**Background**

We supply handling robots to builders of casting, forging and press lines, who fit them into their own fenced cells. Their customers now lift engine blocks, dies and loaded pallets that our present range can't carry. We need a heavy-payload, floor-mounted, six-axis industrial arm. The control cabinet is a separate project.

**Goals**

- Carry 500 kg at a reach of 2.8 m to the wrist centre, with the load's centre up to 200 mm beyond the tool face.
- Serve every place round the base, with no dead sector.
- Turn at 65°/s or more on the three main axes, 85°/s on the next two and 140°/s at the tool.
- Hold the full load when the power fails.
- Stop 500 kg at full speed on mechanical stops at the ends of the main axes' travel.
- Bring two 8 mm air lines and a 12-pole signal lead through the machine to the upper arm.

**Constraints**

- Volume: 150 a year.
- Build cost: 40,000 dollars at most, without cabinet.
- Mass: under 3 t, so that a cell builder's usual crane can set it down.
- Floor space for the base, connectors included: 1.0 by 1.2 m. It is anchored to concrete.
- Tool face: ISO 9409-1-200-6-M12.
- Supply: three-phase, 400 V.
- Surroundings: indoors, with dust and splashing coolant; IP54.
- The maker is an iron foundry with its own machine shop. Its lathe takes nothing much over 250 mm across, and it can't grind gear teeth.

---

**What 500 kg at 2.8 m asks**

The load weighs 4.9 kN. With its centre 200 mm beyond the tool face and the face 300 mm from the wrist centre, it puts 4.9 × 0.5 = 2.45 kN m on the wrist. With the arm's own weight and the load at the tool face, the moment about the shoulder at full reach is about 22.1 kN m, an estimate from the castings' masses, with the counterweights of point 3 counted in; the load's overhang adds 4.9 × 0.2 = 1 kN m. Two things follow: no single affordable shoulder drive should carry all of it, and weight must stay near the base.

**Sharing the shoulder moment**

1. *A parallel link instead of a motor at the elbow.* In a plain serial arm the shoulder drive holds at least these 23.1 kN m. An elbow drive would also put a 98 kg reducer and a 46 kg motor 1.16 m out: 144 × 9.81 × 1.16 = 1.6 kN m more. Instead, both drives sit on the shoulder line. J2 swings the lower arm. J3 turns a 790 mm crank, which tilts the forearm through a 1160 mm rear link. The forearm's moment then passes to the turret through J3. The price is a parallelogram that mustn't fold flat, so the elbow angle is kept within −63° and +51°. Reach within those limits is still 2.81 m.

2. *A gas balancer on J2.* J2 is left with about 14.3 kN m, too much for a 9 kN m reducer. A coil spring with the pull needed, 21.6 rising to 31 kN over 301 mm, would have to stretch about 0.99 m in all and store 15.4 kJ. At 200 J/kg that is some 80 kg of wire. A nitrogen cylinder does it with under 15 kg. It acts 265 mm from the shoulder, has no moment with the arm upright, and leaves J2 with 6.5 kN m. J2 and J3 can now use the same reducer and motor, which serves the cost aim.

3. *Two counterweights on the crank's tail*, about 90 kg each and 1.2 m from the axis, relieve J3 by 2 × 90 × 9.81 × 1.2 = 2.1 kN m with the crank level.

**Six axes from two motor sizes**

4. J1 to J3 use an 8 kW motor, J4 to J6 one of 4.5 kW. Each axis has a bought cycloidal reducer whose main bearings also carry the part it turns.

| Axis | Ratio | Needed, kN m | Rated, kN m | Speed |
|---|---|---|---|---|
| J1 | 240 | acceleration only | 9 (22 peak) | 75°/s |
| J2 | 270 | 6.5 | 9 | 75°/s |
| J3 | 270 | 8.8 | 9 | 75°/s |
| J4 | 200 | about 2.6 | 2.9 | 95°/s |
| J5 | 216 | about 2.6 | 3.0 | 95°/s |
| J6 | 121 | load's offset | 1.6 | 160°/s |

J2 and J3 run their motors at 12.5 × 270 = 3375 rpm, against 3400 allowed. J6 holds 500 kg up to 1.6/4.9 = 0.33 m off its axis. A shoulder motor's 80 N m brake holds 80 × 270 = 21.6 kN m, so J2 stays up even if the balancer loses its gas.

5. *Gears beside J1 and J4 leave their centres hollow* for cables. J5's motor lies 335 mm behind the wrist and drives it through three gears, which keeps the wrist slim. Tooth flanks stay as hobbed and hardened, since the shop can't grind them. J1's run at 10.4 m/s, so noise needs a test.

**Keeping two shoulder drives on one axis**

6. The far reducer's case carries the lower arm. The near one carries the crank through a hub inside the arm's other leg. A 240 × 300 mm roller bearing between hub and leg ties the two together, so misalignment would load it. The cheeks' bores are therefore ground in line, and each motor adapter's spigot and seats are ground in one clamping. The bearing floats axially, so only the reducers locate arm and crank.

7. *Rear link.* The worst pull in work is at peak torque, with the counterweights helping and the elbow at −63°: (22.5 + 2.1)/(0.79 × sin 149.5°) = 61 kN. The waist, 50 by about 73 mm, sees under 20 MPa, and about three times that beside its tapped holes; ductile iron bears some 190 MPa in fatigue. Each eye turns on two taper roller bearings, with a ground spacer between their cones to set the preload.

**A full turn that still has a stop**

8. A fixed J1 stop with a buffer on each side would take about 330 mm of arc at 300 mm radius, over 60° of travel. Instead, a dog under the turret pushes a pivoted steel finger onto one of two buffers, which leaves the whole ±180°. At 75°/s with full load the buffer takes 6.9 kJ in 42 mm. If the force rises evenly it ends near 2 × 6.9/0.042 = 330 kN.

9. J2 and the crank have polyurethane buffers 1.5° past their working limits, with room for their stroke. The elbow angle has smaller ones, for a slow overrun only.

10. The finger's pin stands on the same rear box that holds the connectors, so the stop adds no floor space.

**Iron, steel and what each process asks**

11. At 150 a year, sand castings beat weldments: a pattern spreads its cost over years, while each weldment needs jigging, welding and stress relief.
 - *Ductile iron* for base, turret, arms, crank, link and housings, because blows from the stops pass through most of them. They have 1.2° of draft and 4 mm of stock on most machined faces. The lower arm is hollow with 16 mm walls, for mass and for the harness.
 - *Cast iron* for the counterweights, where only weight counts.
 - *Aluminium A356* for the forearm cover and wrist support, far out on the arm.
 - *42CrMo4* for pins, cable tubes, tool flange, stop dog and finger.
 - *16MnCr5*, case-hardened, for gears. J1's centre gear is 336 mm across, too large for the lathe, so it is forged and milled.
 - *S235*, laser-cut, for plates and covers.

**Leads that survive the turning**

12. Sixteen lines rise through J1's tube. With a slack loop below it they are 1.15 m long from clamp to gland, which spreads ±180° to about 160° a metre. At J4, 1.7 m from clamp to clamp, with two slack turns, takes ±300° at about 180° a metre. A conduit crosses J2 beside the crank's hub, and an S in the lower arm pays out what the elbow draws. The air lines and the tool lead end at a plate on the elbow lever. J6's leads run in an open loop behind and under the wrist. They will wear first, so they unplug at two couplers behind a rubber plug in the forearm's side.

**Making**

- Turret with stop dog, turret with stop block, and forearm with wrist support: dowel holes reamed through both pieces, which stay a set.
- Pivot seats: ground in line.
- Castings: painted with seats masked.

**Assembly and service**

1. Press the stops' dowels into the bare turret, before any bearing is in it.
2. Fit cable tube, finger and buffers to the base; join turret, J1 reducer and base; fit J1's motor and the crank's stop block.
3. Join lower arm, hub, crank and balancer, and lower them between the cheeks.
4. Slide the shoulder reducers in from outside, then fit adapters and motors, and pin the balancer to the turret. Either motor later comes off with four screws, once the arm is propped, because the brake goes with it.
5. Fit rear link and elbow housing.
6. Build forearm and wrist on the bench and bolt them to the elbow.
7. Add counterweights, harness and covers; fill with grease; set the zeros at the Ø6 sighting holes.

**Check against the brief**

- 500 kg at 2.8 m: reach met, 2.81 m. The drives hold the load by estimate; whether the reducers' main bearings bear its tilting moment is to be tested.
- Load centre at 200 mm: to be tested. By estimate J3 has only 2% in hand and reaches its rating at 240 mm.
- No dead sector: met, ±180°.
- Speeds: the gearing gives 75, 95 and 160°/s; cycles at full load are to be tested.
- Holding without power: met by the brakes, in kN m: J2 21.6 for 14.3, J3 21.6 for 8.8, J4 5.2 and J5 5.6 for 2.6, J6 3.1 for 1.6.
- Stops at full speed: to be tested on J1, J2 and the crank; missed at the elbow-angle limits. Before release both need larger buffers on stronger seats, sized for J2 and J3 driving the elbow into them at full speed. The room may cost elbow travel, and at −63° the reach of 2815 mm has only 15 mm to give. The model doesn't have this change yet: it still shows the smaller buffers on their present seats. Local stress in the iron may reach yield in a full-speed crash. This stays open: the struck seats must be calculated, and thickened where they yield. Stops and buffers are inspected after a crash.
- Air and signals: met, two 8 mm tubes and a 12-pole socket.
- Mass: met, 2555 kg estimated, of 3000.
- Floor space: met, about 0.86 by 1.02 m of 1.0 by 1.2. Whether the eight M24 anchors hold in the concrete when a stop is struck has to be worked out.
- Tool face and 400 V: met, six M12 on a 200 mm circle and 400 V motors.
- Own shop: met, nothing turned is over 250 mm across and no teeth are ground.
- IP54: to be tested.
- Cost: not costed; quotes and shop hours must be set against the 40,000 dollars before release. Two motor sizes, one shoulder reducer type, sand castings and unground teeth serve it.
- Open: each counterweight may hold a small shrinkage void, which costs it a little weight. J3 can spare some 17 kg of the pair, so the first castings must be weighed, and fed better if they are light.

design.py (build123d, millimetres) builds the pieces and their assembly, and ends with product, the parts list, where each made piece names the folder of its shop programs. Its other words: bodies: what moves as one, the first standing still; joins: how the copies of a body hold; joints: a tree, each at 0 in the pose drawn; stops: copies that meet at the end of a range; loops: pins that close a linkage; couples: gears, screws, belts and cables; followers: pushed along until they touch; cables: drawn only; order: each copy with the way it comes from, and how far; show: about six seconds of the product at work; stands: false if it is held, hung or bolted down; mounted: what a wall, door or bench holds; pushed: stays until it is moved on; slings: cloth or cord fast to two bodies; yearly: how many are made in a year; spec: the ratings, loads, sizes and flows of such a product; drives: what moves each axis; tools: tool points with their payload; tolerances: datums, sizes and fits that matter, by piece. Part 1 of 5:

FILE: design.py
"""Six-axis handling robot with a parallel link: 500 kg at 2.8 m."""

import functools
import math
from bisect import bisect
from dataclasses import dataclass, replace
from itertools import accumulate

from build123d import *


# ---------------------------------------------------------------- axes and pose
# In every link x points to the rear, y to the far side and z up.
SHOULDER_X, SHOULDER_Z = -400, 980
ARM_LENGTH = 1160  # lower arm and rear link, between pins
CRANK_LENGTH = 790  # crank and elbow lever, between pins
J4_HEIGHT = 260  # forearm line above the elbow
WRIST_X = -1250  # wrist centre from the elbow
FLANGE_X = -300  # flange face from the wrist centre
TURN, LEAN, DROP, PITCH = 32, 26.5, 12.5, 16  # turret turned on the base, lower arm back, crank down, forearm up
J1_LIMITS, J2_LIMITS, CRANK_LIMITS = (-180, 180), (-90, 60), (-125, 25)  # from straight ahead, lower arm upright and forearm level
J3_LIMITS = (-63, 51)  # J2 less the crank: the parallelogram never folds flat
J4_LIMITS, J5_LIMITS, J6_LIMITS = (-300, 300), (-120, 120), (-360, 360)
OVERRUN = 1.5  # from a limit in the controller to its buffer; beyond that J1, J2 and the crank have room for the buffer's stroke

# ---------------------------------------------------------------- shop practice
DRAFT = 1.2
SLOPE = math.tan(math.radians(DRAFT))
STOCK = 4  # machining allowance on cast faces
PLAY = 0.05  # pilots and slip fits, off the shaft
PRESS = 0.03  # interference of pressed seats
SPIGOT_PLAY = 0.16  # milled spigots in milled bores
CUP_PRESS = 0.03  # an outer ring in a seat that is ground in line
RING_PRESS, TUBE_PRESS = 0.02, 0.09  # a small bearing or a pin in a ground bore, a tube or stud in a milled one
LEAD = 1  # lead-in chamfers
SHIM = 1  # picked at assembly, it takes up what is left in a stack of taper roller bearings
CONE_SET_BACK = 0.08  # from a cup's back to its cone's small face, as a share of the bearing's width
RECESS = 6  # depth of the seat that centres a reducer's carrier
# thread: pitch, clearance hole, ISO 4762 head, counterbore, key
THREADS = {3: (0.5, 3.4, 5.5, 6.5, 2.5), 4: (0.7, 4.5, 7, 8, 3), 6: (1, 6.6, 10, 11, 5), 8: (1.25, 9, 13, 15, 6), 10: (1.5, 11, 16, 18, 8),
           12: (1.75, 13.5, 18, 20, 10), 16: (2, 17.5, 24, 26, 14), 20: (2.5, 22, 30, 34, 17)}
TAP_DRILLS = {3: 2.5, 4: 3.3, 6: 5, 8: 6.8, 10: 8.5, 12: 10.2, 16: 14, 20: 17.5}
SCREW_LENGTHS = (6, 8, 10, 12, 16, 20, 25, 30, 35, 40, 45, 50, 55, 60, 65, 70, 80, 90, 100, 110, 120, 130, 140, 150, 160)
HARD_DOWEL, HARD_DOWEL_FIT = (20, 45), (0.01, -0.03)  # ISO 8734, for the stops; m6, pressed into P7 holes in the turret
DIAMOND_PLAY, DIAMOND_LAND = 0.1, 1 / 6  # a dowel beside a pilot only clocks: the play of its head, and its two lands in diameters
FLIP = Rot(180, 0, 0)


def near(y, x=0, z=0):
    """A face that looks to the near side; like the five below, its z points out of the metal."""
    return Location(Plane((x, y, z), (1, 0, 0), (0, -1, 0)))


def far(y, x=0, z=0):
    return Location(Plane((x, y, z), (-1, 0, 0), (0, 1, 0)))


def rear(x, y=0, z=0):
    return Location(Plane((x, y, z), (0, 1, 0), (1, 0, 0)))


def front(x, y=0, z=0):
    return Location(Plane((x, y, z), (0, -1, 0), (-1, 0, 0)))


def top(z, x=0, y=0):
    return Pos(x, y, z)


def under(z, x=0, y=0):
    return Pos(x, y, z) * FLIP


def side(y, x=0, z=0):
    return far(y, x, z) if y > 0 else near(y, x, z)


def around(u, v, radius):
    """An outline runs round this circle; a plain (u, v, radius) is a rounded corner."""
    return u, v, radius, True


def polar(radius, angle, u=0, v=0):
    return u + radius * math.cos(math.radians(angle)), v + radius * math.sin(math.radians(angle))


def ring_of(count, radius, start=0, without=()):
    return tuple(polar(radius, start + 360 * k / count) for k in range(count) if k not in without)


def swung(corners, angle):
    """The corners of an outline, turned about its origin."""
    c, s = polar(1, angle)
    return [(u * c - v * s, u * s + v * c, *rest) for u, v, *rest in corners]


def oblong(u0, v0, u1, v1, radius):
    return [(u0, v0, radius), (u1, v0, radius), (u1, v1, radius), (u0, v1, radius)]


def handed(corners, way):
    """The corners of an outline, or with way = -1 those of its mirror image across u = 0."""
    return [(way * u, *rest) for u, *rest in corners[::way]]


def symmetric(half):
    return [*half, *handed(half, -1)]


# ---------------------------------------------------------------- base
FOOT = oblong(-420, -395, 420, 395, 45)
FOOT_HEIGHT, FOOT_RELIEF = 32, (290, 12)
BASE_TOP, BASE_CEILING = 226, 190
DOME = [(0, 20), (362, 20), (361, 33), (345, 34, 14), (326, 130, 260), (256, BASE_TOP - 1, 40), (215, BASE_TOP - 1), (212, BASE_TOP + STOCK), (0, BASE_TOP + STOCK)]
DOME_ROOM = [(0, -70), (322, -70), (330, -STOCK), (329, 14), (296, 14), (295, 40, 5), (320, 46, 6), (304, 118, 160), (250, BASE_CEILING - STOCK, 50), (37, BASE_CEILING - STOCK), (36, 280), (0, 280)]
BOTTOM_COVER_Z, BOTTOM_COVER_D = 17, 646  # it closes the dome above the foot's relief
ANCHORS = tuple(symmetric([(212, -350), (372, -212), (372, 212), (328, 345)]))  # the rear pair stands beside the rear box
ANCHOR_D, ANCHOR_BOSS = 26, (70, 44)
FOOT_DOWELS = ((-372, 0), (388, 290))
BOX_END, BOX_HALF, BOX_TOP = 430, 135, 178
BOX_MOUTH, BOX_MIDDLE = (220, 104), 104
ZERO_PAD, ZERO_MARK_R = (oblong(-30, -322, 30, -240, 10), oblong(-22, -296, 22, -240, 10)), 300  # its foot and top, at the base's front: under the dog when J1 is at zero
REAR_BOX, REAR_BOX_END, REAR_BOX_TOP = Rot(0, 0, 90), 588, 190  # the side box holds the cell; this one holds the connectors and carries the J1 stop
REAR_BOX_PLAN = symmetric([(268, 110, 16), (268, 538, 40), (128, REAR_BOX_END + 5.5, 16)])
REAR_BOX_ROOM, REAR_BOX_FLOOR = symmetric([(112, 346, 30), (236, 250, 16), (236, 498, 30), (112, 562, 16)]), 26
# The dog pushes the swing stop aside onto a buffer, so that J1 has a full turn. The stop is a long finger that leans only 22 degrees:
# wherever it was left, the dog meets a flank and pushes it across. At 75 degrees a second with full load the buffer takes 6.9 kJ in 42 mm, with 325 kN.
SWING_Y, SWING_Z, SWING_T = 520, 228, 58
SWING_HUB_R, SWING_BOSS_R, SWING_HALF, SWING_LENGTH = 55, 64, 32, 261
SWING_FINGER = [around(0, 0, SWING_HUB_R), *symmetric([(-SWING_HALF, -72, 40), (-SWING_HALF, -SWING_LENGTH, 12)])]
SWING_BUFFER, SWING_BUFFER_AT = (125, 100, 16), 156  # diameter, height, stud; from the pin
SWING_LUG_TOP, SWING_LUG_HALF, SWING_LUG_DEPTHS = 320, 88, ((48, 118), (16, 72))  # depths at its front and rear end, at the foot and at the top
SWING_LUG_CORE = [around(209, 438, 14), around(204, 486, 16)]
SWING_PIN_D, SWING_PIN_SEAT, SWING_PIN_HEAD = 70, 66, (84, 6)

# ---------------------------------------------------------------- turret
CHEEK_IN, CHEEK_WALL, CHEEK_FLAT, CHEEK_OUT = 198, 232, 300, 312
CHEEK_R, CHEEK_BORE = 243, 398
TURRET_UNDER, TURRET_FLOOR, DECK, DECK_T = 338, 430, 654, 32
CHEEK_PAD = (250, 22, 256)  # for the zero marks: from the shoulder, half height, outer side
TURRET_DISC = [(0, 311), (255, 311), (256, TURRET_UNDER, 5), (317, TURRET_UNDER, 3), (317, 353, 3), (308, 356), (308, 391), (0, 391)]
TURRET_WAIST = [(390, 0, 312, 312), (450, -14, 316, 307), (540, -48, 326, 296), (680, -114, 350, 278)]  # height, centre, half length, half width
CHEEK_FRONT = [(-215, 1120), (-400, 1100), (-470, 900), (-470, 735, 20)]
NEAR_WALL = [*CHEEK_FRONT, (-520, 716, 14), (-520, 665, 14), (-335, 668), (-290, 640), (-150, 420), (272, 420, 14), (215, 600, 300), (115, 785, 500), (20, 908, 600)]
NEAR_FLAT = [(-470, 850, 24), (-450, 752, 24), (-185, 615, 80), (-160, 445, 24), (228, 445, 24), (168, 606, 200), (85, 722, 60), (-169, 793, 150), (-260, 880, 24)]
FAR_WALL = [*CHEEK_FRONT[:3], (-470, 680, 14), (-400, 648, 60), (-280, 596, 60), *NEAR_WALL[-5:-3], (204, 664, 20), (120, 664, 60), (-94, 880, 60)]
FAR_FLAT = [*NEAR_FLAT[:2], (-230, 610, 60), (-196, 425, 24), (236, 425, 24), (198, 660, 24), (120, 660, 60), (-96, 850, 60), (-150, 1000, 24)]
# The far cheek takes J2's whole reaction. Like the near one it stands on the disc's full length, with a bay round the J1 motor
BAY = [(-114, 368, 12), (114, 368, 12), (114, 452, 10), (196, 452, 14), (190, 652, 20), (110, 654, 100), (-100, 820, 40), (-204, 790, 30), (-204, 530, 60), (-168, 452, 20), (-114, 452, 10)]
BAY_Y, MOTOR_WELL = (316, 340), oblong(-93, TURRET_FLOOR + 14, 162, 900, 16)
CHEEK_POCKET = [(-390, 746, 14), (-160, 625, 60), (-130, 465, 20), (190, 465, 20), (146, 596, 100), (70, 700, 40), (-170, 764, 60), (-225, 802, 14), (-290, 760, 100)]
FAR_POCKET = [(-320, 730, 18), (-126, 630, 16), (-126, 730, 40), (-190, 820, 16)]
LEG_POCKET = [(-150, 480, 16), (-118, 480, 14), (-118, 780, 20), (-180, 770, 20), (-180, 520, 30)]
TURRET_CORE = [(-740, DECK, 20), (-325, DECK, 14), (-298, 616), (-180, 570), (-100, TURRET_FLOOR), (190, TURRET_FLOOR, 100), (335, 385), (335, 345), (570, 345, 30),
               (570, 640, 60), (-200, 1290, 100), (-740, 1290, 100)]
TURRET_WINDOW = symmetric([(120, TURRET_FLOOR + 2, 14), (138, 465, 30), (76, 538, 110)])
DECK_BEAM = ([(-458, 678, 6), (-372, 556, 20), (-230, 560, 14), (-230, 678, 6)], [(-452, 672, 6), (-300, 590, 20), (-236, 580, 14), (-236, 672, 6)])  # under the stop block: in the middle, and at the cheeks
RIM_LUG_X, RIM_LUG_Y, RIM_LUG_Z = 194, 312, 404
RIM_PLATE = (118, 54, 10)
EAR_X, EAR_Z = 440, 507
EAR = [(170, 366), (410, 368, 130), around(EAR_X, EAR_Z, 68), (330, 455, 60), (170, 450)]
EARS_Y = ((-168, -196), (-122, -100))
J2_STOP_R, J2_STOP_Y, J2_STOP_HALF = 300, 208, 45  # where J2's buffers stand, and half the seat of each
SPUR_ANGLES, SPUR_Y = (-130, 64), (166, 250)  # the seats of the front and the rear spur lie on radii, at these angles from upright
SPUR_ROOTS = (((-564, 842), (-500, 785, 100), (-440, 766, 100), (-380, 764), (-380, 662), (-440, 664, 40)),
              ((-91, 860), (-180, 860), (-184, 1020, 100), (-206, 1074)))
SPUR_RIB = [(-626, 764, 12), (-440, 680, 40), (-290, 664, 12), (-400, 756, 12), (-500, 775, 100), (-574, 830, 12)]  # behind the front spur
SPUR_POCKETS = ([(-596, 770, 12), (-436, 700, 40), (-334, 692, 14), (-334, 738, 14), (-400, 729, 100), (-480, 742, 100), (-570, 798, 12)],
                [(-184, 836, 14), (-122, 800, 14), (-122, 1060, 14), (-154, 1050, 14), (-156, 910, 60)])
DECK_POCKET = [(-380, 604, 14), (-360, 552, 10), (-320, 540, 10), (-326, 604, 14)]
SIDE_COVER_AT = (50, -302, 545)
SIDE_COVER = [(-162, -82, 12), (160, -82, 12), (108, 56, 40), (5, 88, 80), (-162, 88, 12)]
SIDE_WINDOW = [(-138, -58, 16), (124, -58, 16), (88, 36, 30), (0, 64, 60), (-138, 64, 16)]
FAR_CABLE_HOLE = (-151, 540, 58)  # it passes the J2 power plug
WALL_BOSSES = ((-100, 830), (68, 788))
WALL_PAD = oblong(-470, 676, -400, 714, 8)
DOG_R, DOG_HALF, DOG_CORNER, DOG_HEIGHT = (262, 338), 35, 8, 102  # the post: from the J1 axis, half width
DOG_FOOT, DOG_FOOT_T = [(-345, -52, 20), (-293, -134, 10), (-236, -107, 8), (-275, 0, 250), (-236, 107, 8), (-293, 134, 10), (-345, 52, 20)], 28
DOG_POST, DOG_ROOT = oblong(-DOG_R[1], -DOG_HALF, -DOG_R[0], DOG_HALF, DOG_CORNER), oblong(-343, -47, -260, 47, 12)
STOP_SEAT, STOP_OFFSET, STOP_BUFFER_Z = 660, 10, 82  # the crank's stop block stands this far behind the shoulder
STOP_FOOT, STOP_FOOT_T, STOP_POST, STOP_POST_TOP, STOP_POST_HALF = oblong(-44, -80, 66, 80, 8), 28, oblong(-40, -43, 40, 43, 6), 122, 36
BUFFER, STOP_BUFFER, SPUR_BUFFER = (40, 20, 8), (60, 25, 12), (80, 16, 12)  # diameter, height, stud
SHOULDER_BUFFER, CRANK_BUFFER = (80, 60, 12), (80, 40, 12)  # they take 1.4 and 1.7 kJ, with 240 and 300 kN if the drive still pushes
GUARD_AT, GUARD, GUARD_T = (-136, -302, 578), symmetric([(22, -54, 3), (22, -42, 3), (11, -42, 4), (11, 46, 4)]), 10

# ---------------------------------------------------------------- lower arm
ARM_HALF, ARM_FACE, ARM_WALL = 160, 190, 16
LEG_NEAR, LEG_FAR, FORK_HALF = -105, 140, 116
ARM_BACK = [(185, 283, 600), (135, 430, 700), (84, 680, 450), (104, 870, 600), (106, 1000, 900), around(0, ARM_LENGTH, 109), (-125, 1175, 40), (-176, 1010, 900), (-215, 850, 1500), (-300, 555, 560), (-306, 250, 900)]
ARM_NEAR = [*ARM_BACK, (-286, 96, 24), (-215, 44, 60), around(0, 0, 200)]
ARM_FAR = [*ARM_BACK, (-286, 96, 120), around(0, 0, 222)]
ARM_ROOM = [(-286, 166, 20), (-180, 168, 20), (-140, 262, 100), (172, 262, 20), (118, 428, 600), (66, 680, 450), (88, 870, 200), (88, 950, 20), (-176, 930, 20), (-283, 552, 540)]
ARM_FOOT_GAP = [(-380, 134, 60), (-262, 142, 52), (-170, 330, 70), (20, 400, 100), (260, 520, 70), (340, -310, 90), (-380, -310, 90)]
ARM_FORK_GAP = [(-300, 800, 50), (-80, 895, 100), (190, 895, 50), (190, 1330, 50), (-300, 1330, 50)]
ELBOW_BOSS_R = 108
ARM_HOLE, ARM_CHAMFER = (0, 811, 100), 6
ARM_SLOT = (-96, 420, 472, 36)  # x, the two centres, radius
ARM_LUG = [(-178, 205), (-178, 252), (15, 304), (26, 268), (-100, 205)]
ARM_BEAM = oblong(-280, 354, 110, 440, 16)  # on the far side a horn reaches over the cheek to both J2 stops; this beam ties it to the arm's front and back
ARM_HORN_HEAD, ARM_HORN_ROOT = ((-42, 410), (-150, 410)), ((-72, 226), (-96, 172), (-52, 186))
ARM_HORN_POCKET = oblong(-114, 320, -80, 384, 15)
HUB_BOSS_R, HUB_BOSS_Y = 158, -91  # inside the near leg, round the hub bearing's inner seal
ARM_BACK_PAD = oblong(80, 884, 111, 1010, 6)
ARM_EYE = (-125, -208, 52, 30)  # transport lock: place, lug and boss radius
BALANCER_Y, BALANCER_ARM, BALANCER_LUG_R, BALANCER_LUG_T = -145, 265, 42, 28
BALANCER_LINE = math.degrees(math.atan2(EAR_Z - SHOULDER_Z, EAR_X - SHOULDER_X))
BALANCER_LUG = polar(BALANCER_ARM, BALANCER_LINE)  # no moment with the arm upright

# ---------------------------------------------------------------- crank, counterweights and rear link
CRANK_HALF, TAIL_HALF, LINK_FORK_HALF, CAP_FACE = 88, 35, 44, 84
CRANK = [around(0, 0, 145), (300, -72, 500), (610, -48, 160), around(CRANK_LENGTH, -18, 98), (915, -46, 20), (975, -46, 16), (945, 88, 16), (720, 92, 900), (440, 76, 900)]
CRANK_POCKET = [(160, -76, 20), (310, -48, 200), (520, -32, 20), (430, 52, 20), (160, 98, 20)]
FORK_POCKET = [(470, -28, 16), (630, -28, 14), (510, 50, 16), (400, 50, 16)]
CRANK_RELIEF = [(-400, 32), (150, 32, 80), (400, 100), (-400, 100)]  # the hub is narrower on the far side
CRANK_TAIL = [(640, -30), (830, -186, 90), (935, -186, 200), (1140, -100, 200), (1300, -62, 30), (1338, 138, 30), (1215, 180, 40), (1000, 70, 100), (640, 40)]
CRANK_GAP = [(400, 150, 14), (690, -40, 60), (760, -94, 50), (850, -94, 50), (905, -20, 30), (1040, 70, 20), (1040, 150, 14)]
CRANK_STRIKE = (470, 80.3, -1)  # x, z and slope of the crank's back where it meets the lower arm's buffer
HORN_FACE, HORN_HALF = STOP_POST_HALF + CRANK_BUFFER[1], 42
HORN = [(0, -60), (0, -278), (48, -262, 20), (140, -90, 100), (20, 104)]  # from its face, as it stands on its buffer
HORN_ROOTS = [[(-80, -110, 8), (-70, -136, 8), (-4, -throat, r), (4, -200, 10), (72, -196, 20), (132, -88, 90), (16, 108, 8)]
              for throat, r in ((140, 36), (162, 30))]  # they spread the blow over the hub's whole width
HORN_POCKETS = ([(-72, 206, 14), (-46, 128, 16), (62, 110, 14), (16, 184, 30)],
                [(96, -76, 14), (156, -72, 30), (198, -116, 14), (194, -20, 30), (138, 50, 30), (132, 100, 14), (80, 104, 14), (118, 30, 60), (120, -30, 60)])
WEIGHT_FACE = 210
WEIGHT_INNER = [(974, 130, 24), (1000, 42, 30), (1112, -146, 26), (1245, -116, 120), (1326, -78, 40), (1346, 60, 500), (1348, 182, 50), (1300, 230, 70), (1206, 238, 110), (1090, 186, 200)]
WEIGHT_OUTER = [(1046, 128, 24), (1070, 22, 30), (1146, -100, 26), (1245, -110, 120), (1320, -73, 40), (1340, 60, 500), (1342, 179, 50), (1297, 224, 70), (1206, 232, 110), (1108, 184, 200)]
WEIGHT_HOLES, WEIGHT_HOLE_D, WEIGHT_HOLE_DEPTH = ((1134, 54), (1218, 128), (1296, 92)), 58, 73
WEIGHT_SLOTS = ((1096, 20, 140), (1134, -46, -8), (1178, -80, 180), (1256, -60, 180))  # x, from z, to z: cored from the hidden side, so that the block freezes sound
WEIGHT_PAD = [(1075, 62, 20), (1140, -72, 20), (1270, -42, 20), (1322, 70, 20), (1322, 118, 20), (1214, 164, 30)]
WEIGHT_FOOT = [(1112, 89, 8), (1112, 14, 8), (1178, 14, 8), (1178, -62, 8), (1256, -45, 8), (1256, 14, 8), (1296, 14, 8), *WEIGHT_PAD[3:]]
LINK_HALF, LINK_EYE_R, LINK_EYE_HALF = 25, 78, 40
LINK_WAIST = ((290, 43, 1200), (ARM_LENGTH / 2, 35, 4000), (ARM_LENGTH - 290, 43, 1200))  # height, half width, radius
LINK_HOLES, LINK_BOSS = tuple((0, ARM_LENGTH / 2 + 200 * k) for k in range(-2, 3)), (14, 3)  # for a dress pack; radius and height of their bosses

# ---------------------------------------------------------------- elbow housing
LEVER_RISE = PITCH - DROP
LEVER_HALF, HUB_HALF = 94, 110
LEVER = [around(0, 0, 100), (170, 12, 200), (426, 4, 900), (600, -24, 600), around(CRANK_LENGTH, 0, 82), (638, 135, 900), (450, 182, 900), (250, 200, 300), (90, 135, 100)]
LEVER_ROOM = [(72, -42, 14), (164, 32, 100), (426, 22, 500), (600, 10, 16), (600, 124, 16), (448, 164, 800), (252, 182, 280), (96, 116, 60), (42, 76, 16), (76, 30, 30)]
LEVER_GAP = [(440, -150, 40), (505, 30, 40), (690, 95, 60), (790, 170, 40), (950, 170, 40), (950, -150, 40)]
LEVER_PIN = polar(CRANK_LENGTH, LEVER_RISE)
LEVER_BUFFER = (556, 70, -44)  # it meets a horn on the lower arm's back
LEVER_CABLE_HOLE = (230, 120, 68)
FITTING_AT = (495, -102, 92)
FITTING_PLATE = [(-98, 36, 22), (-92, -38, 26), (-10, -72, 40), (102, -40, 22), (104, 18, 22), (-58, 74, 26)]
FITTING_WINDOW = [(-60, -26, 16), (-12, -42, 16), (68, -20, 12), (68, 14, 12), (-52, 56, 16)]
DRUM_FRONT, DRUM_REAR, DRUM_R = -228, -145, 226
DRUM = [(0, DRUM_FRONT - STOCK), (DRUM_R, DRUM_FRONT - STOCK), (DRUM_R, -172, 14), (190, DRUM_REAR - 9, 14), (124, DRUM_REAR - 6, 8), (110, DRUM_REAR + 9, 8), (0, DRUM_REAR + 9)]
DRUM_LUG = (-199, 23, J4_HEIGHT + DRUM_R + 22)  # x, half length, top: a screw closes its lifting thread
COLUMN = [(-222, 130), (-218, 52, 20), (-176, 4, 60), (-100, -72, 60), around(0, 0, 104), (-30, 128, 60), (-85, 190, 150), (-112, 345, 40), (-170, 380)]
COLUMN_HALF, COLUMN_WAY_HALF = 100, 70
COLUMN_WAY = [(-300, -20, 20), (-215, 24, 20), (-153, 24, 10), (-153, 132, 14), (-139, 152, 14), (-139, 420, 20), (150, 420, 20), (190, 230, 20), (-20, 90, 60), (-76, 30, 60), (-76, -40, 40), (-150, -150, 20)]
RIB = [(-205, 484, 10), (-30, 484, 330), (160, 392, 400), (275, 266, 300), (305, 170, 10), (205, 170, 10), (178, 232, 200), (90, 325, 260), (-50, 376, 300), (-205, 388, 10)]
RIB_FLANGE = [(-200, 488, 9), (-30, 486, 330), (161, 394, 400), (277, 267, 300), (307, 172, 9), (281, 172, 9), (254, 254, 280), (145, 373, 380), (-35, 461, 310), (-200, 463, 9)]
RIB_HALF, RIB_FLANGE_HALF = 12, 24
RIB_HOLES, RIB_FOOT_HOLE = ((-33, 419), (35, 396), (135, 337), (184, 287)), ((220, 223),)
RIB_PAD = (15, 4)  # radius and height of the pad round each pair of holes
POINTER_AT = (-198, -230, J4_HEIGHT)
POINTER = [(-24, -38, 4), (24, -38, 4), (24, 48, 8), (-24, 48, 8), (-24, 0, 6), (-86, -15, 3), (-86, -24, 3), (-24, -26, 4)]

# ---------------------------------------------------------------- forearm and wrist
ROOT_R = 222
FOREARM_ROOT = [(0, -284), (ROOT_R, -284), (ROOT_R, -362, 30), (176, -430, 300), (128, -530, 260), (121, -620), (100, -660), (0, -660)]
ROOT_ROOM = [(0, -352), (204, -352, 8), (164, -422, 300), (115, -527, 270), (107, -610), (80, -650), (0, -650)]
# x, near side, far side, half height, fullness near and far
NECK = [(-560, -112, 112, 112, 2, 2), (-620, -124, 123, 123, 2, 2), (-720, -146, 122, 122, 2.2, 2.1), (-820, -170, 116, 120, 2.5, 2.8), (-920, -184, 110, 114, 2.9, 3.8), (-1020, -186, 108, 106, 3.2, 4.2)]
NECK_ROOM = [(-570, -92, 92, 92, 2, 2), (-630, -112, 109, 110, 2, 2), (-720, -133, 106, 109, 2.2, 2), (-820, -156, 76, 106, 2.6, 2), (-900, -160, 62, 102, 3, 2), (-992, -160, 60, 95, 3.2, 2)]
NECK_END, SUPPORT_Y = -1008, 90
PRONG_IN, PRONG_OUT, GEAR_FLOOR = -125, -228, -198
J5_MOTOR_X, J5_MOTOR_Y = -915, -166
COVER_ENDS = ((WRIST_X, 150), (-935, 110))
PRONG = [around(WRIST_X, 0, 155), (-935, -117, 900), (-590, -78, 20), (-590, 78, 20), (-935, 117, 900)]
RAMP = ((-820, -226), (-590, -108))  # the prong's side runs out into the neck
RAMP_HOLE_X, RAMP_HOLE_D = -730, 92
COVER_HEIGHT, COVER_WALL, COVER_RIM = 15, 7, 21
MOTOR_WINDOW = oblong(-987, -72, -820, 72, 16)
SUPPORT = [around(WRIST_X, 0, 56), (-1080, -52, 200), (-995, -93, 30), (-800, -93, 24), (-800, 93, 24), (-995, 93, 30), (-1080, 52, 200)]
SUPPORT_T = 26
J6_LEADS = ((-22, -80), (10, -80))  # y, z where they leave the forearm
BARREL = [(0, -234), (116, -234), (116, -120, 120), (96, -50), (0, -50)]
WRIST_HUB = [(0, -93), (131, -93), (131, -62, 20), (112, -20, 60), (104, 82, 24), (34, 87), (0, 87)]
BARREL_BOSSES, BARREL_BOSS_TOP = ((-168, 27, 17), (-178, 0, 14), (-168, -27, 17)), 122  # x, angle above the near side, radius
BARREL_PAD = (-182, -152, 119, 52)  # it joins the three bosses: from x, to x, radius, half height
J6_MOTOR_X = -160

# ---------------------------------------------------------------- shoulder adapter and crank hub
ADAPTER_R, ADAPTER_RIM, ADAPTER_HEIGHT = 236, 28, 60
ADAPTER_SPIGOT = CHEEK_BORE - 0.03  # g6, in H6 bores that are ground in line, because the hub bearing ties both shoulder drives to one axis
ADAPTER = [(0, -10), (203, -10), (204, -STOCK), (227, -STOCK), (229, 3), (ADAPTER_R - 1, 3), (ADAPTER_R, 12),
           (ADAPTER_R - 1, ADAPTER_RIM + 2, 5), (190, ADAPTER_RIM + 2, 5), (184, ADAPTER_HEIGHT - 6, 8), (158, ADAPTER_HEIGHT - 5, 3), (154, ADAPTER_HEIGHT + STOCK), (0, ADAPTER_HEIGHT + STOCK)]
ADAPTER_ROOM = [(0, -50), (176, -50), (179, -10), (177, 18, 3), (150, 18), (148, 24), (99, 24), (96, 42, 4), (84, 42), (83, 100), (0, 100)]
HUB = [(44, 12), (162, 12), (164, -STOCK), (196, -STOCK), (198, 4), (205, 4), (206, 14), (205, 26, 3), (130, 27, 3), (129, 49), (124, 49), (123, 110), (66, 110), (65, 118), (44, 118)]


# ---------------------------------------------------------------- kinds of machined feature, bolted joint and drive unit
CENTRE = ((0, 0),)


@dataclass
class Seat:
    """A round milled face or bore, depth below the face at. spigot: (diameter, height) left standing in its middle;
    ground: the bore is finished to H6, or the spigot to g6; keep: the diameter inside which a ring-shaped face stays as cast."""
    name: str
    at: Location
    d: float
    depth: float = 0
    lead: float = 0
    over: float = 10
    spigot: tuple = None
    points: tuple = CENTRE
    ground: bool = False
    keep: float = 0

    def solids(self):
        r = self.d / 2
        if self.spigot:
            s, h = self.spigot[0] / 2, self.spigot[1]
            profile = [(s, 0), (r, 0), (r, h + self.over), (s - LEAD, h + self.over), (s - LEAD, h), (s, h - LEAD)]
        elif self.lead:
            profile = [(0, -self.depth), (r, -self.depth), (r, -self.lead), (r + self.lead, 0), (r + self.lead, 0.5), (0, 0.5)]
        else:
            profile = [(self.keep / 2, -self.depth), (r, -self.depth), (r, self.over), (self.keep / 2, self.over)]
        return [spun(profile, self.at * Pos(*p)) for p in self.points]


@dataclass
class BackSeat:
    """A motor's seat behind a wall, depth below the face at, cut through the pilot bore."""
    name: str
    at: Location
    d: float
    depth: float
    width: float = 8

    def solids(self):
        return [self.at * Pos(0, 0, -self.depth - self.width) * Solid.make_cylinder(self.d / 2, self.width)]


@dataclass
class Flat:
    """A milled face within (u0, v0, u1, v1)."""
    name: str
    at: Location
    bounds: tuple
    over: float = 8

    def solids(self):
        return [self.at * Solid.extrude(outline(oblong(*self.bounds, 10)), (0, 0, self.over))]


@dataclass
class Holes:
    """Drilled holes; tap: (diameter, pitch, depth); ream: finished to d; sink: diameter of a 90 degree countersink."""
    name: str
    at: Location
    points: tuple
    d: float
    depth: float
    tap: tuple = None
    ream: bool = False
    sink: float = 0

    @property
    def drill(self):
        return round(self.d, 1) - self.ream * (0.2 if self.d <= 13 else 0.5)

    def solids(self):
        r, tip = self.d / 2, self.drill / 2
        wall = [(r, 3)]
        if self.tap:
            wall = [(self.tap[0] / 2, 3), (self.tap[0] / 2, -self.tap[2]), (r, -self.tap[2])]
        if self.sink:
            wall = [(self.sink / 2, 0.2), (self.sink / 2, 0), (r, r - self.sink / 2)]
        floor = [(r, -self.depth)] if self.ream else []
        hole = spun([(0, wall[0][1]), *wall, *floor, (tip, -self.depth), (0, -self.depth - 0.6 * tip)])
        return [self.at * Pos(*p) * hole for p in self.points]

    def threads(self):
        ends = [[list((self.at * Pos(*p, z)).position) for z in (0, -self.tap[2])] for p in self.points] if self.tap else []
        return [{"male": False, "d": self.tap[0], "pitch": self.tap[1], "from": a, "to": b} for a, b in ends]


def tapped(name, at, points, size, depth):
    pitch = THREADS[size][0]
    return Holes(name, at, points, TAP_DRILLS[size], math.ceil(depth + 2.5 * pitch), (size, pitch, depth))


def zero_mark(at):
    """For a sighting pin: at an axis's zero it stands in one plane with the pin across the joint."""
    return Holes("zero mark", at, CENTRE, 6, 8, ream=True)


@dataclass
class Bolting:
    """Screws that clamp a piece of that thickness onto a face; pins: where its dowels stand; deeper: for threads that run through; engaged: least length in the thread, in diameters."""
    size: int
    points: tuple
    thick: float
    sunk: float = 0
    kind: str = "ISO4762"
    dowel: int = 0
    pins: tuple = ()
    deeper: float = 0
    engaged: float = 1.4

    @property
    def grip(self):
        return self.thick - self.sunk

    @property
    def length(self):
        return next(v for v in SCREW_LENGTHS if v >= self.grip + self.engaged * self.size)

    @property
    def depth(self):
        return math.ceil(self.length - self.grip + 2 * THREADS[self.size][0] + self.deeper)

    def dowel_holes(self, at):
        tight = HARD_DOWEL_FIT[1] if self.dowel == HARD_DOWEL[0] else 0
        return [Holes("dowel holes", at, self.pins, self.dowel + tight, self.dowel + 5, ream=True, sink=self.dowel + 1)] if self.dowel else []

    def threaded(self, at):
        return [tapped(f"M{self.size} threads", at, self.points, self.size, self.depth), *self.dowel_holes(at)]

    def clear(self, at, spot=False):
        _, hole, _, bore, _ = THREADS[self.size]
        heads = [Seat(f"M{self.size} head seats", at * Pos(0, 0, self.thick), bore, self.sunk, over=20 if spot else 1, points=self.points)] if spot or self.sunk else []
        sink = 2.24 * self.size * (self.kind == "ISO10642")
        reamed = self.thick + STOCK if len(self.pins) > 1 else self.dowel + 5  # the holes of a pair run through, to be reamed with the piece below
        return [*heads, Holes(f"M{self.size} clearance", at * Pos(0, 0, self.grip), self.points, hole, self.grip + 0.5, sink=sink),
                *[Holes("dowel hole", at * Pos(*p) * FLIP, CENTRE, self.dowel, reamed, ream=True, sink=self.dowel + 1) for p in self.pins]]


def bolt_ring(size, count, radius, thick, sunk=0, dowel=0, deeper=0):
    return Bolting(size, ring_of(count, radius), thick, sunk, dowel=dowel, pins=(polar(radius, 180 / count + 360 / count * (count // 4)),) if dowel else (), deeper=deeper)


@dataclass(eq=False)
class Servo:
    """An AC servo motor with brake and absolute encoder: its face on z = 0, its shaft toward -z."""
    name: str
    sold_as: str
    kg: float
    frame: float
    length: float
    pilot: float
    bolts: Bolting
    shaft: float
    shoulder: float
    reach: float
    key: tuple  # DIN 6885 A: width, height, length, depth in the shaft, depth in the hub
    washer: tuple  # ISO 7094: thread, outside, thickness
    sockets: tuple  # power and encoder: thread, x, distance from the axis, z

    @property
    def end_screw(self):
        return Bolting(self.washer[0], CENTRE, self.washer[2] + 1)

    def socket(self, k):
        _, x, y, z = self.sockets[k]
        return near(-y, x, z)


@dataclass(eq=False)
class Reducer:
    """A two-stage cycloidal reducer with its main bearings: the carrier's face on z = 0, the rest toward -z."""
    name: str
    sold_as: str
    kg: float
    ratio: float
    length: float
    flange: tuple  # of the case: diameter, from, to
    case_d: float
    carrier_d: float
    sun_d: float
    carrier_bolts: Bolting
    case_bolts: Bolting
    seal_r: float  # of the O-ring in the carrier's face: between the grease and whatever leads outside
    collar: float = 0  # the flange's rim rises this far between the screw heads

    @property
    def case_face(self):
        return Pos(0, 0, -self.flange[2])

    def carrier_seat(self, at, land, spot=True, ground=False):
        mouth = at * Pos(0, 0, -RECESS) * FLIP
        return [Seat("carrier land", mouth, land), Seat("carrier seat", mouth, self.carrier_d, RECESS, LEAD, ground=ground), *self.carrier_bolts.clear(at, spot)]

    def case_seat(self, at, land, over=10):
        face = at * self.case_face
        return [Seat("case land", face, land, over=over), Seat("case seat", face, self.case_d, self.length - self.flange[2] + 2, 0.5), *self.case_bolts.threaded(face)]


@dataclass(eq=False)
class Gear:
    """A spur gear, 20 degrees: its teeth between two heights, and its blank's corners (radius, z) with None for the tip radius."""
    module: float
    teeth: int
    span: tuple
    corners: list
    edge: float = 0.5

    @property
    def pitch_r(self):
        return self.module * self.teeth / 2

    @property
    def blank(self):
        return chamfered([(self.pitch_r + self.module if r is None else r, z) for r, z in self.corners], self.edge)


def chamfered(corners, size=LEAD):
    """A turned profile (radius, z) with its square outer edges broken."""
    points = [Vector(*c) for c in corners]
    hand = sum(p.cross(q).Z for p, q in zip(points, points[1:] + points[:1]))
    out = []
    for a, p, b in zip(points[-1:] + points[:-1], points, points[1:] + points[:1]):
        come, go = p - a, b - p
        if p.X > 0 and come.cross(go).Z * hand > 0 and abs(come.dot(go)) < 1e-9 and min(come.length, go.length) > 2.5 * size:
            out += [p - come.normalized() * size, p + go.normalized() * size]
        else:
            out.append(p)
    return [(round(p.X, 4), round(p.Y, 4)) for p in out]


def keyed_gear(module, teeth, width, hub_r, motor):
    r, back, tip = motor.shaft / 2, -motor.shoulder, -motor.reach - 1
    return Gear(module, teeth, (tip, tip + width), [(r, tip), (None, tip), (None, tip + width), (hub_r, tip + width), (hub_r, back), (r, back)])

# ---------------------------------------------------------------- motors and reducers
ARM_MOTOR = Servo("Arm motor", "AC servo motor 200 frame, 400 V 8 kW, 51 N m at 1500 rpm (130 N m and 3400 rpm at most), with 24 V spring brake 80 N m and absolute encoder", 46, 200, 396, 180,
                  Bolting(12, ring_of(4, 107.5, 45), 20), 35, 22, 79, (10, 8, 50, 5, 3.3), (12, 44, 4), ((40, -24, 118, 272), (17, 0, 100, 366)))
WRIST_MOTOR = Servo("Wrist motor", "AC servo motor 130 frame, 400 V 4.5 kW, 17 N m at 2500 rpm (43 N m and 3500 rpm at most), with 24 V spring brake 26 N m and absolute encoder", 15, 130, 250, 110,
                    Bolting(8, ring_of(4, 72.5, 45), 12), 22, 15, 55, (6, 6, 32, 3.5, 2.8), (8, 28, 3), ((23, -18, 81, 192), (17, 18, 81, 192)))
J1_REDUCER = Reducer("J1 reducer", "hollow cycloidal reducer 510 x 121, ratio 48, 9000 N m (22500 to speed up)", 128, 48, 121, (510, 59, 95), 456, 400, 160,
                     bolt_ring(16, 16, 165, 30, dowel=12), bolt_ring(12, 28, 241, 36, dowel=12), 146.5)
SHOULDER_REDUCER = Reducer("Shoulder reducer", "cycloidal reducer 392 x 158, ratio 270, 9000 N m (22500 to speed up, 45000 for a moment)", 98, 270, 158, (392, 118, 150), 336, 304, 60,
                           Bolting(12, ring_of(28, 135, without=(0, 7, 14, 21)), 32, 13, dowel=12, pins=((135, 0),)), bolt_ring(12, 24, 183, 32, dowel=12), 114)
J4_REDUCER = Reducer("J4 reducer", "hollow cycloidal reducer 440 x 105, ratio 50, 3100 N m", 76, 50, 105, (440, 38, 66), 376, 344, 110,
                     Bolting(16, tuple(polar(146, a) for a in (-24, 54, 70, 110, 130, 150, 168, 186, 204)), 66, dowel=12, pins=(polar(146, 250),)), bolt_ring(12, 16, 204, 28, dowel=12), 167.5, 22)
J5_REDUCER = Reducer("J5 reducer", "cycloidal reducer 260 x 90, ratio 45, 3000 N m (7500 to speed up), with splined input shaft", 25, 45, 90, (260, 60, 84), 216, 190, 40,
                     bolt_ring(10, 18, 76, 25, 11, dowel=8), bolt_ring(10, 16, 120, 24, dowel=8, deeper=4), 90.5)
J6_REDUCER = Reducer("J6 reducer", "cycloidal reducer 232 x 96, ratio 121, 1600 N m", 20, 121, 96, (232, 26, 48), 190, 176, 40,
                     bolt_ring(10, 12, 75, 22, 11, dowel=8), bolt_ring(8, 20, 106, 22, dowel=8), 83.5, 9)
SHOULDER_MOTOR_BOLTS, J6_MOTOR_BOLTS = replace(ARM_MOTOR.bolts, engaged=1.25), replace(WRIST_MOTOR.bolts, engaged=1)  # their holes end short of the grease rooms
O_RING_CORD, O_RING_GROOVE = 3, (4, 2.4)
PLUG_SEAL = (20.2, 24, 1.5)  # bore, outside, thickness
BACKLASH = 0.12

J1_AT = under(BASE_TOP - RECESS)
J1_MOTOR_Z, J1_MOTOR_ANGLE, J1_GEAR_Z = 452, 80, 357
J1_PINION = keyed_gear(3, 22, 30, 28, ARM_MOTOR)
J1_GEAR = Gear(3, 110, (15, 45), [(43, -4), (50 - PLAY / 2, -4), (50 - PLAY / 2, 0), (80, 0), (80, 15), (None, 15), (None, 45), (54, 45), (54, 51), (50 + PRESS / 2, 51), (50 + PRESS / 2, 64), (43, 64)], LEAD)
J1_GEAR_BOLTS = bolt_ring(8, 6, 68, 45, 9)
J1_MOTOR_AT = polar(J1_PINION.pitch_r + J1_GEAR.pitch_r, J1_MOTOR_ANGLE)
J1_MOTOR_FACE = top(J1_MOTOR_Z, *J1_MOTOR_AT) * Rot(0, 0, 90)
J1_BEARING, J1_SEAL = (100, 125, 13), (80, 100, 10)  # bore, outside, width
J1_BEARING_FACE = under(J1_GEAR_Z + 51)
J1_GEAR_ROOM = [(0, 300), (223, 300), (223, 400, 16), (170, 412, 40), (75, 412), (72, 404), (44, 404), (44, 470), (0, 470)]
J1_PINION_ROOM = [(0, 352), (43, 352, 4), (43, 420), (78, 420, 6), (77, 472), (0, 472)]  # 15 of wall stay between it and the groove under the disc
J1_TUBE_FOOT, J1_TUBE_TOP, GLAND_Z = 196, 438, 441
GLAND, GLAND_BOLTS = (146, 96, 26), bolt_ring(6, 4, 63, 8)  # flange, body, height
GLAND_FACE = top(GLAND_Z) * Rot(0, 0, -TURN)
J1_LINER = (66, 70, J1_TUBE_TOP - BASE_CEILING + STOCK)  # bore, outside, length
J1_DRAIN = ((-100, -58),)  # in the carrier's face: new grease goes in above the gears and drives the old out below the reducer
J1_PORTS = ((60, -100), (115, 0))

SHOULDER_AT = top(28)  # in the adapter
ADAPTER_BOLTS = bolt_ring(12, 36, 214, ADAPTER_RIM, 5)
SHOULDER_PORTS, PORT_SEAL_R = ((0, 135), (0, -135)), 12.5
HUB_BEARING, HUB_SHOULDER, HUB_END, HUB_SPIGOT = (240, 300, 28), 45, ARM_FACE - CAP_FACE, (120, 8)  # NU1848 C3 slides 2 either way: only the reducers locate arm and crank
HUB_PRESS, HUB_LEAD_D = 0.06, HUB_BEARING[0] - 3
HUB_SLEEVE_LENGTH = HUB_END - HUB_SHOULDER - HUB_BEARING[2] - 0.1
HUB_SEAL, HUB_GREASE_ROOM = (250, 280, 15), 8  # one seal on each side; grease enters beside the inner one, and the old grease lifts the outer one's lip
HUB_SLEEVE_BORE = HUB_LEAD_D - TUBE_PRESS  # the sleeve keeps the inner ring on its shoulder, and is the inner seal's track
HUB_SLEEVE = chamfered([(HUB_SLEEVE_BORE / 2, 0), (HUB_SEAL[0] / 2, 0), (HUB_SEAL[0] / 2, HUB_SLEEVE_LENGTH), (HUB_SLEEVE_BORE / 2, HUB_SLEEVE_LENGTH)])
HUB_BOLTS = bolt_ring(16, 16, 98, HUB_END - 12, 14, dowel=12)
BEARING_RING = (HUB_SEAL[1], 364, HUB_SEAL[2])  # it holds the outer ring and the outer seal
BEARING_RING_FACE = near(HUB_SHOULDER - ARM_FACE)
BEARING_RING_BOLTS = Bolting(8, ring_of(8, 168), BEARING_RING[2], kind="ISO10642")
HUB_SEAL_FACE = BEARING_RING_FACE * top(-HUB_BEARING[2])
NIPPLE_FACE, NIPPLE_THREAD = Rot(0, -10, 0) * under(-198, 0, HUB_SEAL_FACE.position.Y + HUB_GREASE_ROOM / 2), (8, 1)  # under the near leg
GREASE_NIPPLE_D = 8  # thread, major diameter
GREASE_NIPPLE_DEEP = 5.5  # length of the thread
GREASE_NIPPLE_AF = 9  # hexagon, across flats
GREASE_NIPPLE_BODY = 3  # height of the hexagon
GREASE_NIPPLE_ANGLE = 0  # the head's lean from the thread's axis
GREASE_NIPPLE_Z = 3  # height at which the head's axis leaves the thread's
GREASE_NIPPLE_OUT = 0  # along the head's axis to its foot
GREASE_NIPPLE_HEAD = 6.5  # diameter of the head's bead, which the coupler grips

ELBOW_BEARING, ELBOW_SEAL, ELBOW_SHOULDER, ELBOW_WEB = (100, 180, 37), (100, 120, 10), 133, 30  # 30220
CAGE_ROOM = (162, 5)  # the 30220's abutment: it frees the cage, and the cup's back for a puller
ELBOW_OUTER_SEAL, ELBOW_SHIM = (150, 180, 12), (100.2, 120, SHIM)
ELBOW_PIN_Y = ELBOW_SHOULDER + ELBOW_BEARING[2] + SHIM
ELBOW_PIN_LENGTH, ELBOW_PIN_HEAD = ELBOW_PIN_Y - ELBOW_WEB, 12
ELBOW_PIN = chamfered([(0, -ELBOW_PIN_LENGTH), (50 - PLAY / 2, -ELBOW_PIN_LENGTH), (50 - PLAY / 2, -37.5), (50 + PRESS / 2, -37), (50 + PRESS / 2, 0),
                       (ELBOW_OUTER_SEAL[0] / 2, 0), (ELBOW_OUTER_SEAL[0] / 2, ELBOW_PIN_HEAD), (38, ELBOW_PIN_HEAD), (38, -48), (0, -48)])
ELBOW_PIN_BOLTS = Bolting(12, ring_of(4, 24, 22.5), ELBOW_PIN_LENGTH - 48)
ELBOW_CAP = (154, 3)
ELBOW_CAP_BOLTS = Bolting(6, ring_of(2, 58, 120), ELBOW_CAP[1], kind="ISO7380")
LINK_BEARING, LINK_SEAL, LINK_SHIM, LINK_SHOULDER = (60, 110, 23.75), (80, 110, 10), (60.2, 75, SHIM), 4  # 30212
CAP_REACH, CAP_GRIP, CAP_T, CAP_R = CAP_FACE - LINK_SHOULDER - LINK_BEARING[2] - SHIM, 36, 12, 72
PIVOT_CAP = chamfered([(0, -10), (30, -10), (30, -CAP_REACH), (40 - PLAY / 2, -CAP_REACH), (40 - PLAY / 2, -CAP_GRIP - 0.5), (40 + RING_PRESS / 2, -CAP_GRIP),
                       (40 + RING_PRESS / 2, 0), (CAP_R, 0), (CAP_R, CAP_T), (0, CAP_T)])
CAP_BOLTS = bolt_ring(6, 10, 62, CAP_T, 6.5)

CAP_JACKS = ring_of(2, 62, 18)  # two M10 screws push a cap out of its fork
LINK_PIN_HALF, LINK_PIN_SEAT, LINK_PIN_VENT = CAP_FACE - 10.3, LINK_SHOULDER + LINK_BEARING[2], 8
LINK_PIN_R = ((LINK_BEARING[0] + RING_PRESS) / 2, (LINK_BEARING[0] - 0.02) / 2)  # m5 in the cones, g5 in the caps
LINK_PIN = chamfered([(r, way * z) for way in (-1, 1) for r, z in ((LINK_PIN_R[0], LINK_PIN_SEAT), (LINK_PIN_R[1], LINK_PIN_SEAT + 0.5), (LINK_PIN_R[1], LINK_PIN_HALF), (0, LINK_PIN_HALF))[::way]])
# A spacer of the 30212's abutment size stands between the cones: it takes the force of pressing the pin in, and its ground width sets the preload
LINK_SPACER_BORE, LINK_SPACER_D, LINK_SPACER_HALF = 60.4, 70, LINK_SHOULDER + CONE_SET_BACK * LINK_BEARING[2]
LINK_SPACER = chamfered([(d / 2, way * LINK_SPACER_HALF) for way in (-1, 1) for d in (LINK_SPACER_D, LINK_SPACER_BORE)[::way]], LEAD / 2)
LINK_VENT = 4  # through pin and spacer
WEIGHT_THICK = WEIGHT_FACE - WEIGHT_HOLE_DEPTH - TAIL_HALF
EAR_PIN_D, EAR_PIN_LENGTH = 40, 82
EAR_PIN = chamfered([(0, -EAR_PIN_LENGTH), ((EAR_PIN_D - PLAY) / 2, -EAR_PIN_LENGTH), ((EAR_PIN_D - PLAY) / 2, 0), (0, 0)])
EAR_FACE = near(EARS_Y[1][1] - EAR_PIN_LENGTH, EAR_X, EAR_Z)
EAR_BOLTS = Bolting(6, ring_of(3, 10, 90), 14, 7)
# The balancer is a twin tube: 0.83 l of nitrogen in the jacket and 0.49 l round the rod, of which J2 sweeps 0.41 l.
# It pulls with 21.6 kN at 160 bar with the arm upright, and with 31 kN at 230 bar with the arm level.
# The arm draws 307 of its stroke to the forward buffers and 342 with them squeezed to less than half; 366 are there.
JACKET_R, JACKET_START, BARREL_R, ROD_R, GAS_SPAN = (41.5, 47.5), 180, (25, 28), 14, (70, 462)
CYLINDER_NOSE, PISTON = (22, 480, 492), (603, 625)  # radius, from, to; the piston's faces from the eye
CYLINDER = [(0, 60), (31, 60, 4), (31, JACKET_START - 30, 6), (JACKET_R[1], JACKET_START - 4, 6), (JACKET_R[1], CYLINDER_NOSE[1], 6), CYLINDER_NOSE[:2], CYLINDER_NOSE[::2],
            (ROD_R + PLAY, CYLINDER_NOSE[2]), (ROD_R + PLAY, GAS_SPAN[1]), (BARREL_R[0], GAS_SPAN[1]), (BARREL_R[0], GAS_SPAN[0]), (0, GAS_SPAN[0])]
PISTON_ROD = [(0, -PISTON[1]), (BARREL_R[0] - PLAY, -PISTON[1]), (BARREL_R[0] - PLAY, -PISTON[0]), (ROD_R, -PISTON[0]), (ROD_R, -36), (0, -36)]
BELLOWS = (86, 10, 17, 46)  # start from the eye, folds, root and crest radius: 600 long pulled flat, it spans 121 to 422
BELLOWS_WALL, BELLOWS_CUFF = 1.5, (3, 12)  # thickness and length of the cuff at each end, with its clip
LUG_BEARING, EYE_BEARING = (30, 55, 32, 20, 47), (40, 68, 40, 25, 60)  # GEH30 and GEH40: bore, outside, inner and outer width, sphere
CLEVIS_R, CLEVIS_WIDTH, ROD_EYE_R = 32, 68, 47
LUG_PIN, LUG_PIN_HEAD = (LUG_BEARING[0] - 0.02, CLEVIS_WIDTH - 1), (38, 4)  # its end screw clamps the clevis onto the inner ring
BALANCER_PIN = chamfered([(0, -LUG_PIN[1]), (LUG_PIN[0] / 2, -LUG_PIN[1]), (LUG_PIN[0] / 2, 0), (LUG_PIN_HEAD[0] / 2, 0), (LUG_PIN_HEAD[0] / 2, LUG_PIN_HEAD[1]), (0, LUG_PIN_HEAD[1])])
SWING_PIN = chamfered([(0, -SWING_PIN_SEAT), ((SWING_PIN_D + TUBE_PRESS) / 2, -SWING_PIN_SEAT), ((SWING_PIN_D + TUBE_PRESS) / 2, SWING_T + 0.5), (SWING_PIN_HEAD[0] / 2, SWING_T + 0.5),
                       (SWING_PIN_HEAD[0] / 2, SWING_T + SWING_PIN_HEAD[1]), (0, SWING_T + SWING_PIN_HEAD[1])])

J4_AT = rear(DRUM_FRONT + RECESS)
J4_MOTOR_ANGLE, J4_GEAR_Z = 16.5, 4
J4_PINION = keyed_gear(2, 26, 22, 20, WRIST_MOTOR)
J4_GEAR = Gear(2, 104, (17, 39), [(27, -4), (35 - PLAY / 2, -4), (35 - PLAY / 2, 0), (55, 0), (55, 17), (None, 17), (None, 39), (35.5, 39), (35.5, 43), (32.5 + PRESS / 2, 43), (32.5 + PRESS / 2, 53), (27, 53)])
J4_GEAR_BOLTS = bolt_ring(6, 6, 46, 39, 8)
J4_MOTOR_FACE = rear(DRUM_REAR, *polar(J4_PINION.pitch_r + J4_GEAR.pitch_r, J4_MOTOR_ANGLE, 0, J4_HEIGHT)) * Rot(0, 0, -90)
J4_BEARING, J4_SEAL = (65, 85, 10), (50, 72, 8)
J4_BEARING_FACE = front(DRUM_FRONT + RECESS + J4_GEAR_Z + 43, 0, J4_HEIGHT)
J4_GEAR_ROOM = [(0, -250), (168, -250), (168, -225.5), (112, -225.5), (112, -172, 4), (54, -172), (52, -179), (28, -179), (28, -120), (0, -120)]
J4_TUBE_FOOT, J4_TUBE_TOP = -348, -138
J4_LINER = (37, 40, J4_TUBE_TOP - J4_TUBE_FOOT)

J5_AT = near(GEAR_FLOOR + 25)
J5_PINION = keyed_gear(2.5, 20, 20, 20, WRIST_MOTOR)
SPLINE, SPLINE_SPAN = (6, 28, 34, 7), (-51, -15)  # ISO 14, 6 x 28 x 34, on the J5 reducer's input: 35 MPa on its flanks at the peak of 206 N m
J5_GEAR = Gear(2.5, 96, J5_PINION.span, [(SPLINE[1] / 2, SPLINE_SPAN[0]), (23, SPLINE_SPAN[0]), (23, J5_PINION.span[0]), *[(None, z) for z in J5_PINION.span],
                                         (26, J5_PINION.span[1]), (26, SPLINE_SPAN[1]), (SPLINE[1] / 2, SPLINE_SPAN[1])])
SPLINE_END = under(SPLINE_SPAN[0] + 1)
IDLER_BEARING, SUPPORT_BEARING = (20, 42, 16), (50, 80, 16)  # 3004 and 6010
J5_IDLER = Gear(2.5, 76, (-2, 18), [(18.5, -2), (None, -2), (None, 18), (21 - RING_PRESS / 2, 18), (21 - RING_PRESS / 2, 0), (18.5, 0)])
IDLER_X, IDLER_COLLAR = J5_MOTOR_X - J5_PINION.pitch_r - J5_IDLER.pitch_r, 7
IDLER_FACE = near(GEAR_FLOOR + 1, IDLER_X)
IDLER_STUD = chamfered([(0, -26), (10 + PRESS / 2, -26), (10 + PRESS / 2, 0), (13, 0), (13, IDLER_COLLAR), (9.99, IDLER_COLLAR), (9.99, IDLER_COLLAR + 15), (0, IDLER_COLLAR + 15)], 0.5)
J5_MOTOR_FACE = near(J5_MOTOR_Y, J5_MOTOR_X) * FLIP * Rot(0, 0, 90)
SUPPORT_FACE = far(SUPPORT_Y, WRIST_X) * Rot(0, 0, 180)
SUPPORT_BOLTS = Bolting(8, tuple((x - WRIST_X, z) for x in (-972, -900, -828) for z in (81, -81)), SUPPORT_T, 9, dowel=8, pins=((-936 - WRIST_X, 81), (-864 - WRIST_X, -81)))
COVER_FACE = near(PRONG_OUT, WRIST_X)
COVER_BOLTS = Bolting(6, (*[polar(COVER_ENDS[0][1] - 12, a) for a in (83, 148, 212, 277)], *[polar(COVER_ENDS[1][1] - 12, a, COVER_ENDS[1][0] - WRIST_X) for a in (83, 0, 277)],
                          (172, 117), (172, -117)), COVER_HEIGHT, kind="ISO10642")
RAMP_SLOPE = math.degrees(math.atan2(RAMP[1][1] - RAMP[0][1], RAMP[1][0] - RAMP[0][0]))
RAMP_FACE = Pos(RAMP_HOLE_X, RAMP[0][1] + (RAMP_HOLE_X - RAMP[0][0] - 12) * math.tan(math.radians(RAMP_SLOPE))) * Rot(0, 0, RAMP_SLOPE) * near(0)

FLANGE_T = 22
J6_AT = front(FLANGE_X + FLANGE_T)
J6_MOTOR_FACE = rear(J6_MOTOR_X)
# tool face to ISO 9409-1-200-6-M12: outside 250, pitch circle 200, pilot 125 H7, dowel 12 H7
TOOL_FLANGE = chamfered([(40, 0), (J6_REDUCER.carrier_d / 2, 0), (J6_REDUCER.carrier_d / 2, -RECESS), (125, -RECESS), (125, FLANGE_T), (87, FLANGE_T), (87, FLANGE_T - 1.5),
                         (62.5, FLANGE_T - 1.5), (62.5, FLANGE_T - 8), (40, FLANGE_T - 8)])
TOOL_CIRCLE = 100

# ---------------------------------------------------------------- plates, stops and their screws
DOG_FACE, STOP_FACE = under(TURRET_UNDER - STOCK), top(STOP_SEAT, SHOULDER_X + STOP_OFFSET)
BUFFER_FACES = rear(STOP_POST_HALF, 0, STOP_BUFFER_Z), front(-STOP_POST_HALF, 0, STOP_BUFFER_Z)
DOG_STRIKE = DOG_FACE.position.Z - SWING_Z - SWING_T / 2  # down the post to the middle of the swing stop
DOG_BOLTS = Bolting(20, (polar(286, 167), polar(286, 193)), 24, dowel=HARD_DOWEL[0], pins=(polar(286, 161), polar(286, 199)))
STOP_BOLTS = Bolting(16, tuple((x, y) for x in (-16, 46) for y in (60, -60)), 25, dowel=HARD_DOWEL[0], pins=((15, 60), (15, -60)))
# Where each of the other stops is struck, OVERRUN past its limit; each face looks along the blow, and leans with the draft of its casting.
SPUR_SEATS = [Rot(0, angle, 0) * top(J2_STOP_R) * Rot(0, way * 90, 0) for angle, way in zip(SPUR_ANGLES, (1, -1))]
SPUR_FACES = [top(SHOULDER_Z, SHOULDER_X) * at for at in SPUR_SEATS]
J2_STOP_GAPS = [height + 2 * SLOPE * (SHOULDER_BUFFER[0] / 2 - 3 - J2_STOP_Y + SPUR_Y[0]) - SLOPE * (SPUR_Y[0] - ARM_HALF + 6) for height in (SHOULDER_BUFFER[1] + SPUR_BUFFER[1], SHOULDER_BUFFER[1])]
ARM_HORN_FACES = [Rot(0, -limit - way * OVERRUN, 0) * at * top(gap) * Rot(0, 180, 0) for limit, way, at, gap in zip(J2_LIMITS, (-1, 1), SPUR_SEATS, J2_STOP_GAPS)]
*SPUR_BUFFER_FACES, HORN_BUFFER_FACE = [at * top((root - J2_STOP_Y) * SLOPE, 0, J2_STOP_Y) * Rot(-DRAFT, 0, 0)
                                        for at, root in zip((*SPUR_FACES, ARM_HORN_FACES[0]), (SPUR_Y[0], SPUR_Y[0], ARM_HALF - 6))]
ARM_BUFFER_FACE = Rot(0, -J3_LIMITS[1] - OVERRUN - LEVER_RISE, 0) * top(CRANK_STRIKE[1], CRANK_STRIKE[0]) * Rot(0, -CRANK_STRIKE[2], 0) * under(STOP_BUFFER[1])
LEVER_BUFFER_FACE = Rot(0, -LEVER_RISE, 0) * under(LEVER_BUFFER[2] + 1, *LEVER_BUFFER[:2])
LEVER_STRIKE = top(ARM_LENGTH) * Rot(0, OVERRUN - J3_LIMITS[0], 0) * LEVER_BUFFER_FACE * under(BUFFER[1])
LEVER_HORN, LEVER_HORN_Y = (30, (120, 470), (84, 600), (76, 700)), (42, 100)  # half its face and its root; it stands beside the rear link
SWING_FACE = top(SWING_Z, 0, SWING_Y)
(DOG_U, DOG_V), = swung([(DOG_HALF - DOG_CORNER, DOG_R[1] - DOG_CORNER)], -OVERRUN)  # the dog's outer corner, as it lays the swing stop on a buffer
SWING_ANGLE = math.degrees(math.atan2(DOG_U, SWING_Y - DOG_V) + math.asin((SWING_HALF + DOG_CORNER) / math.hypot(DOG_U, SWING_Y - DOG_V)))
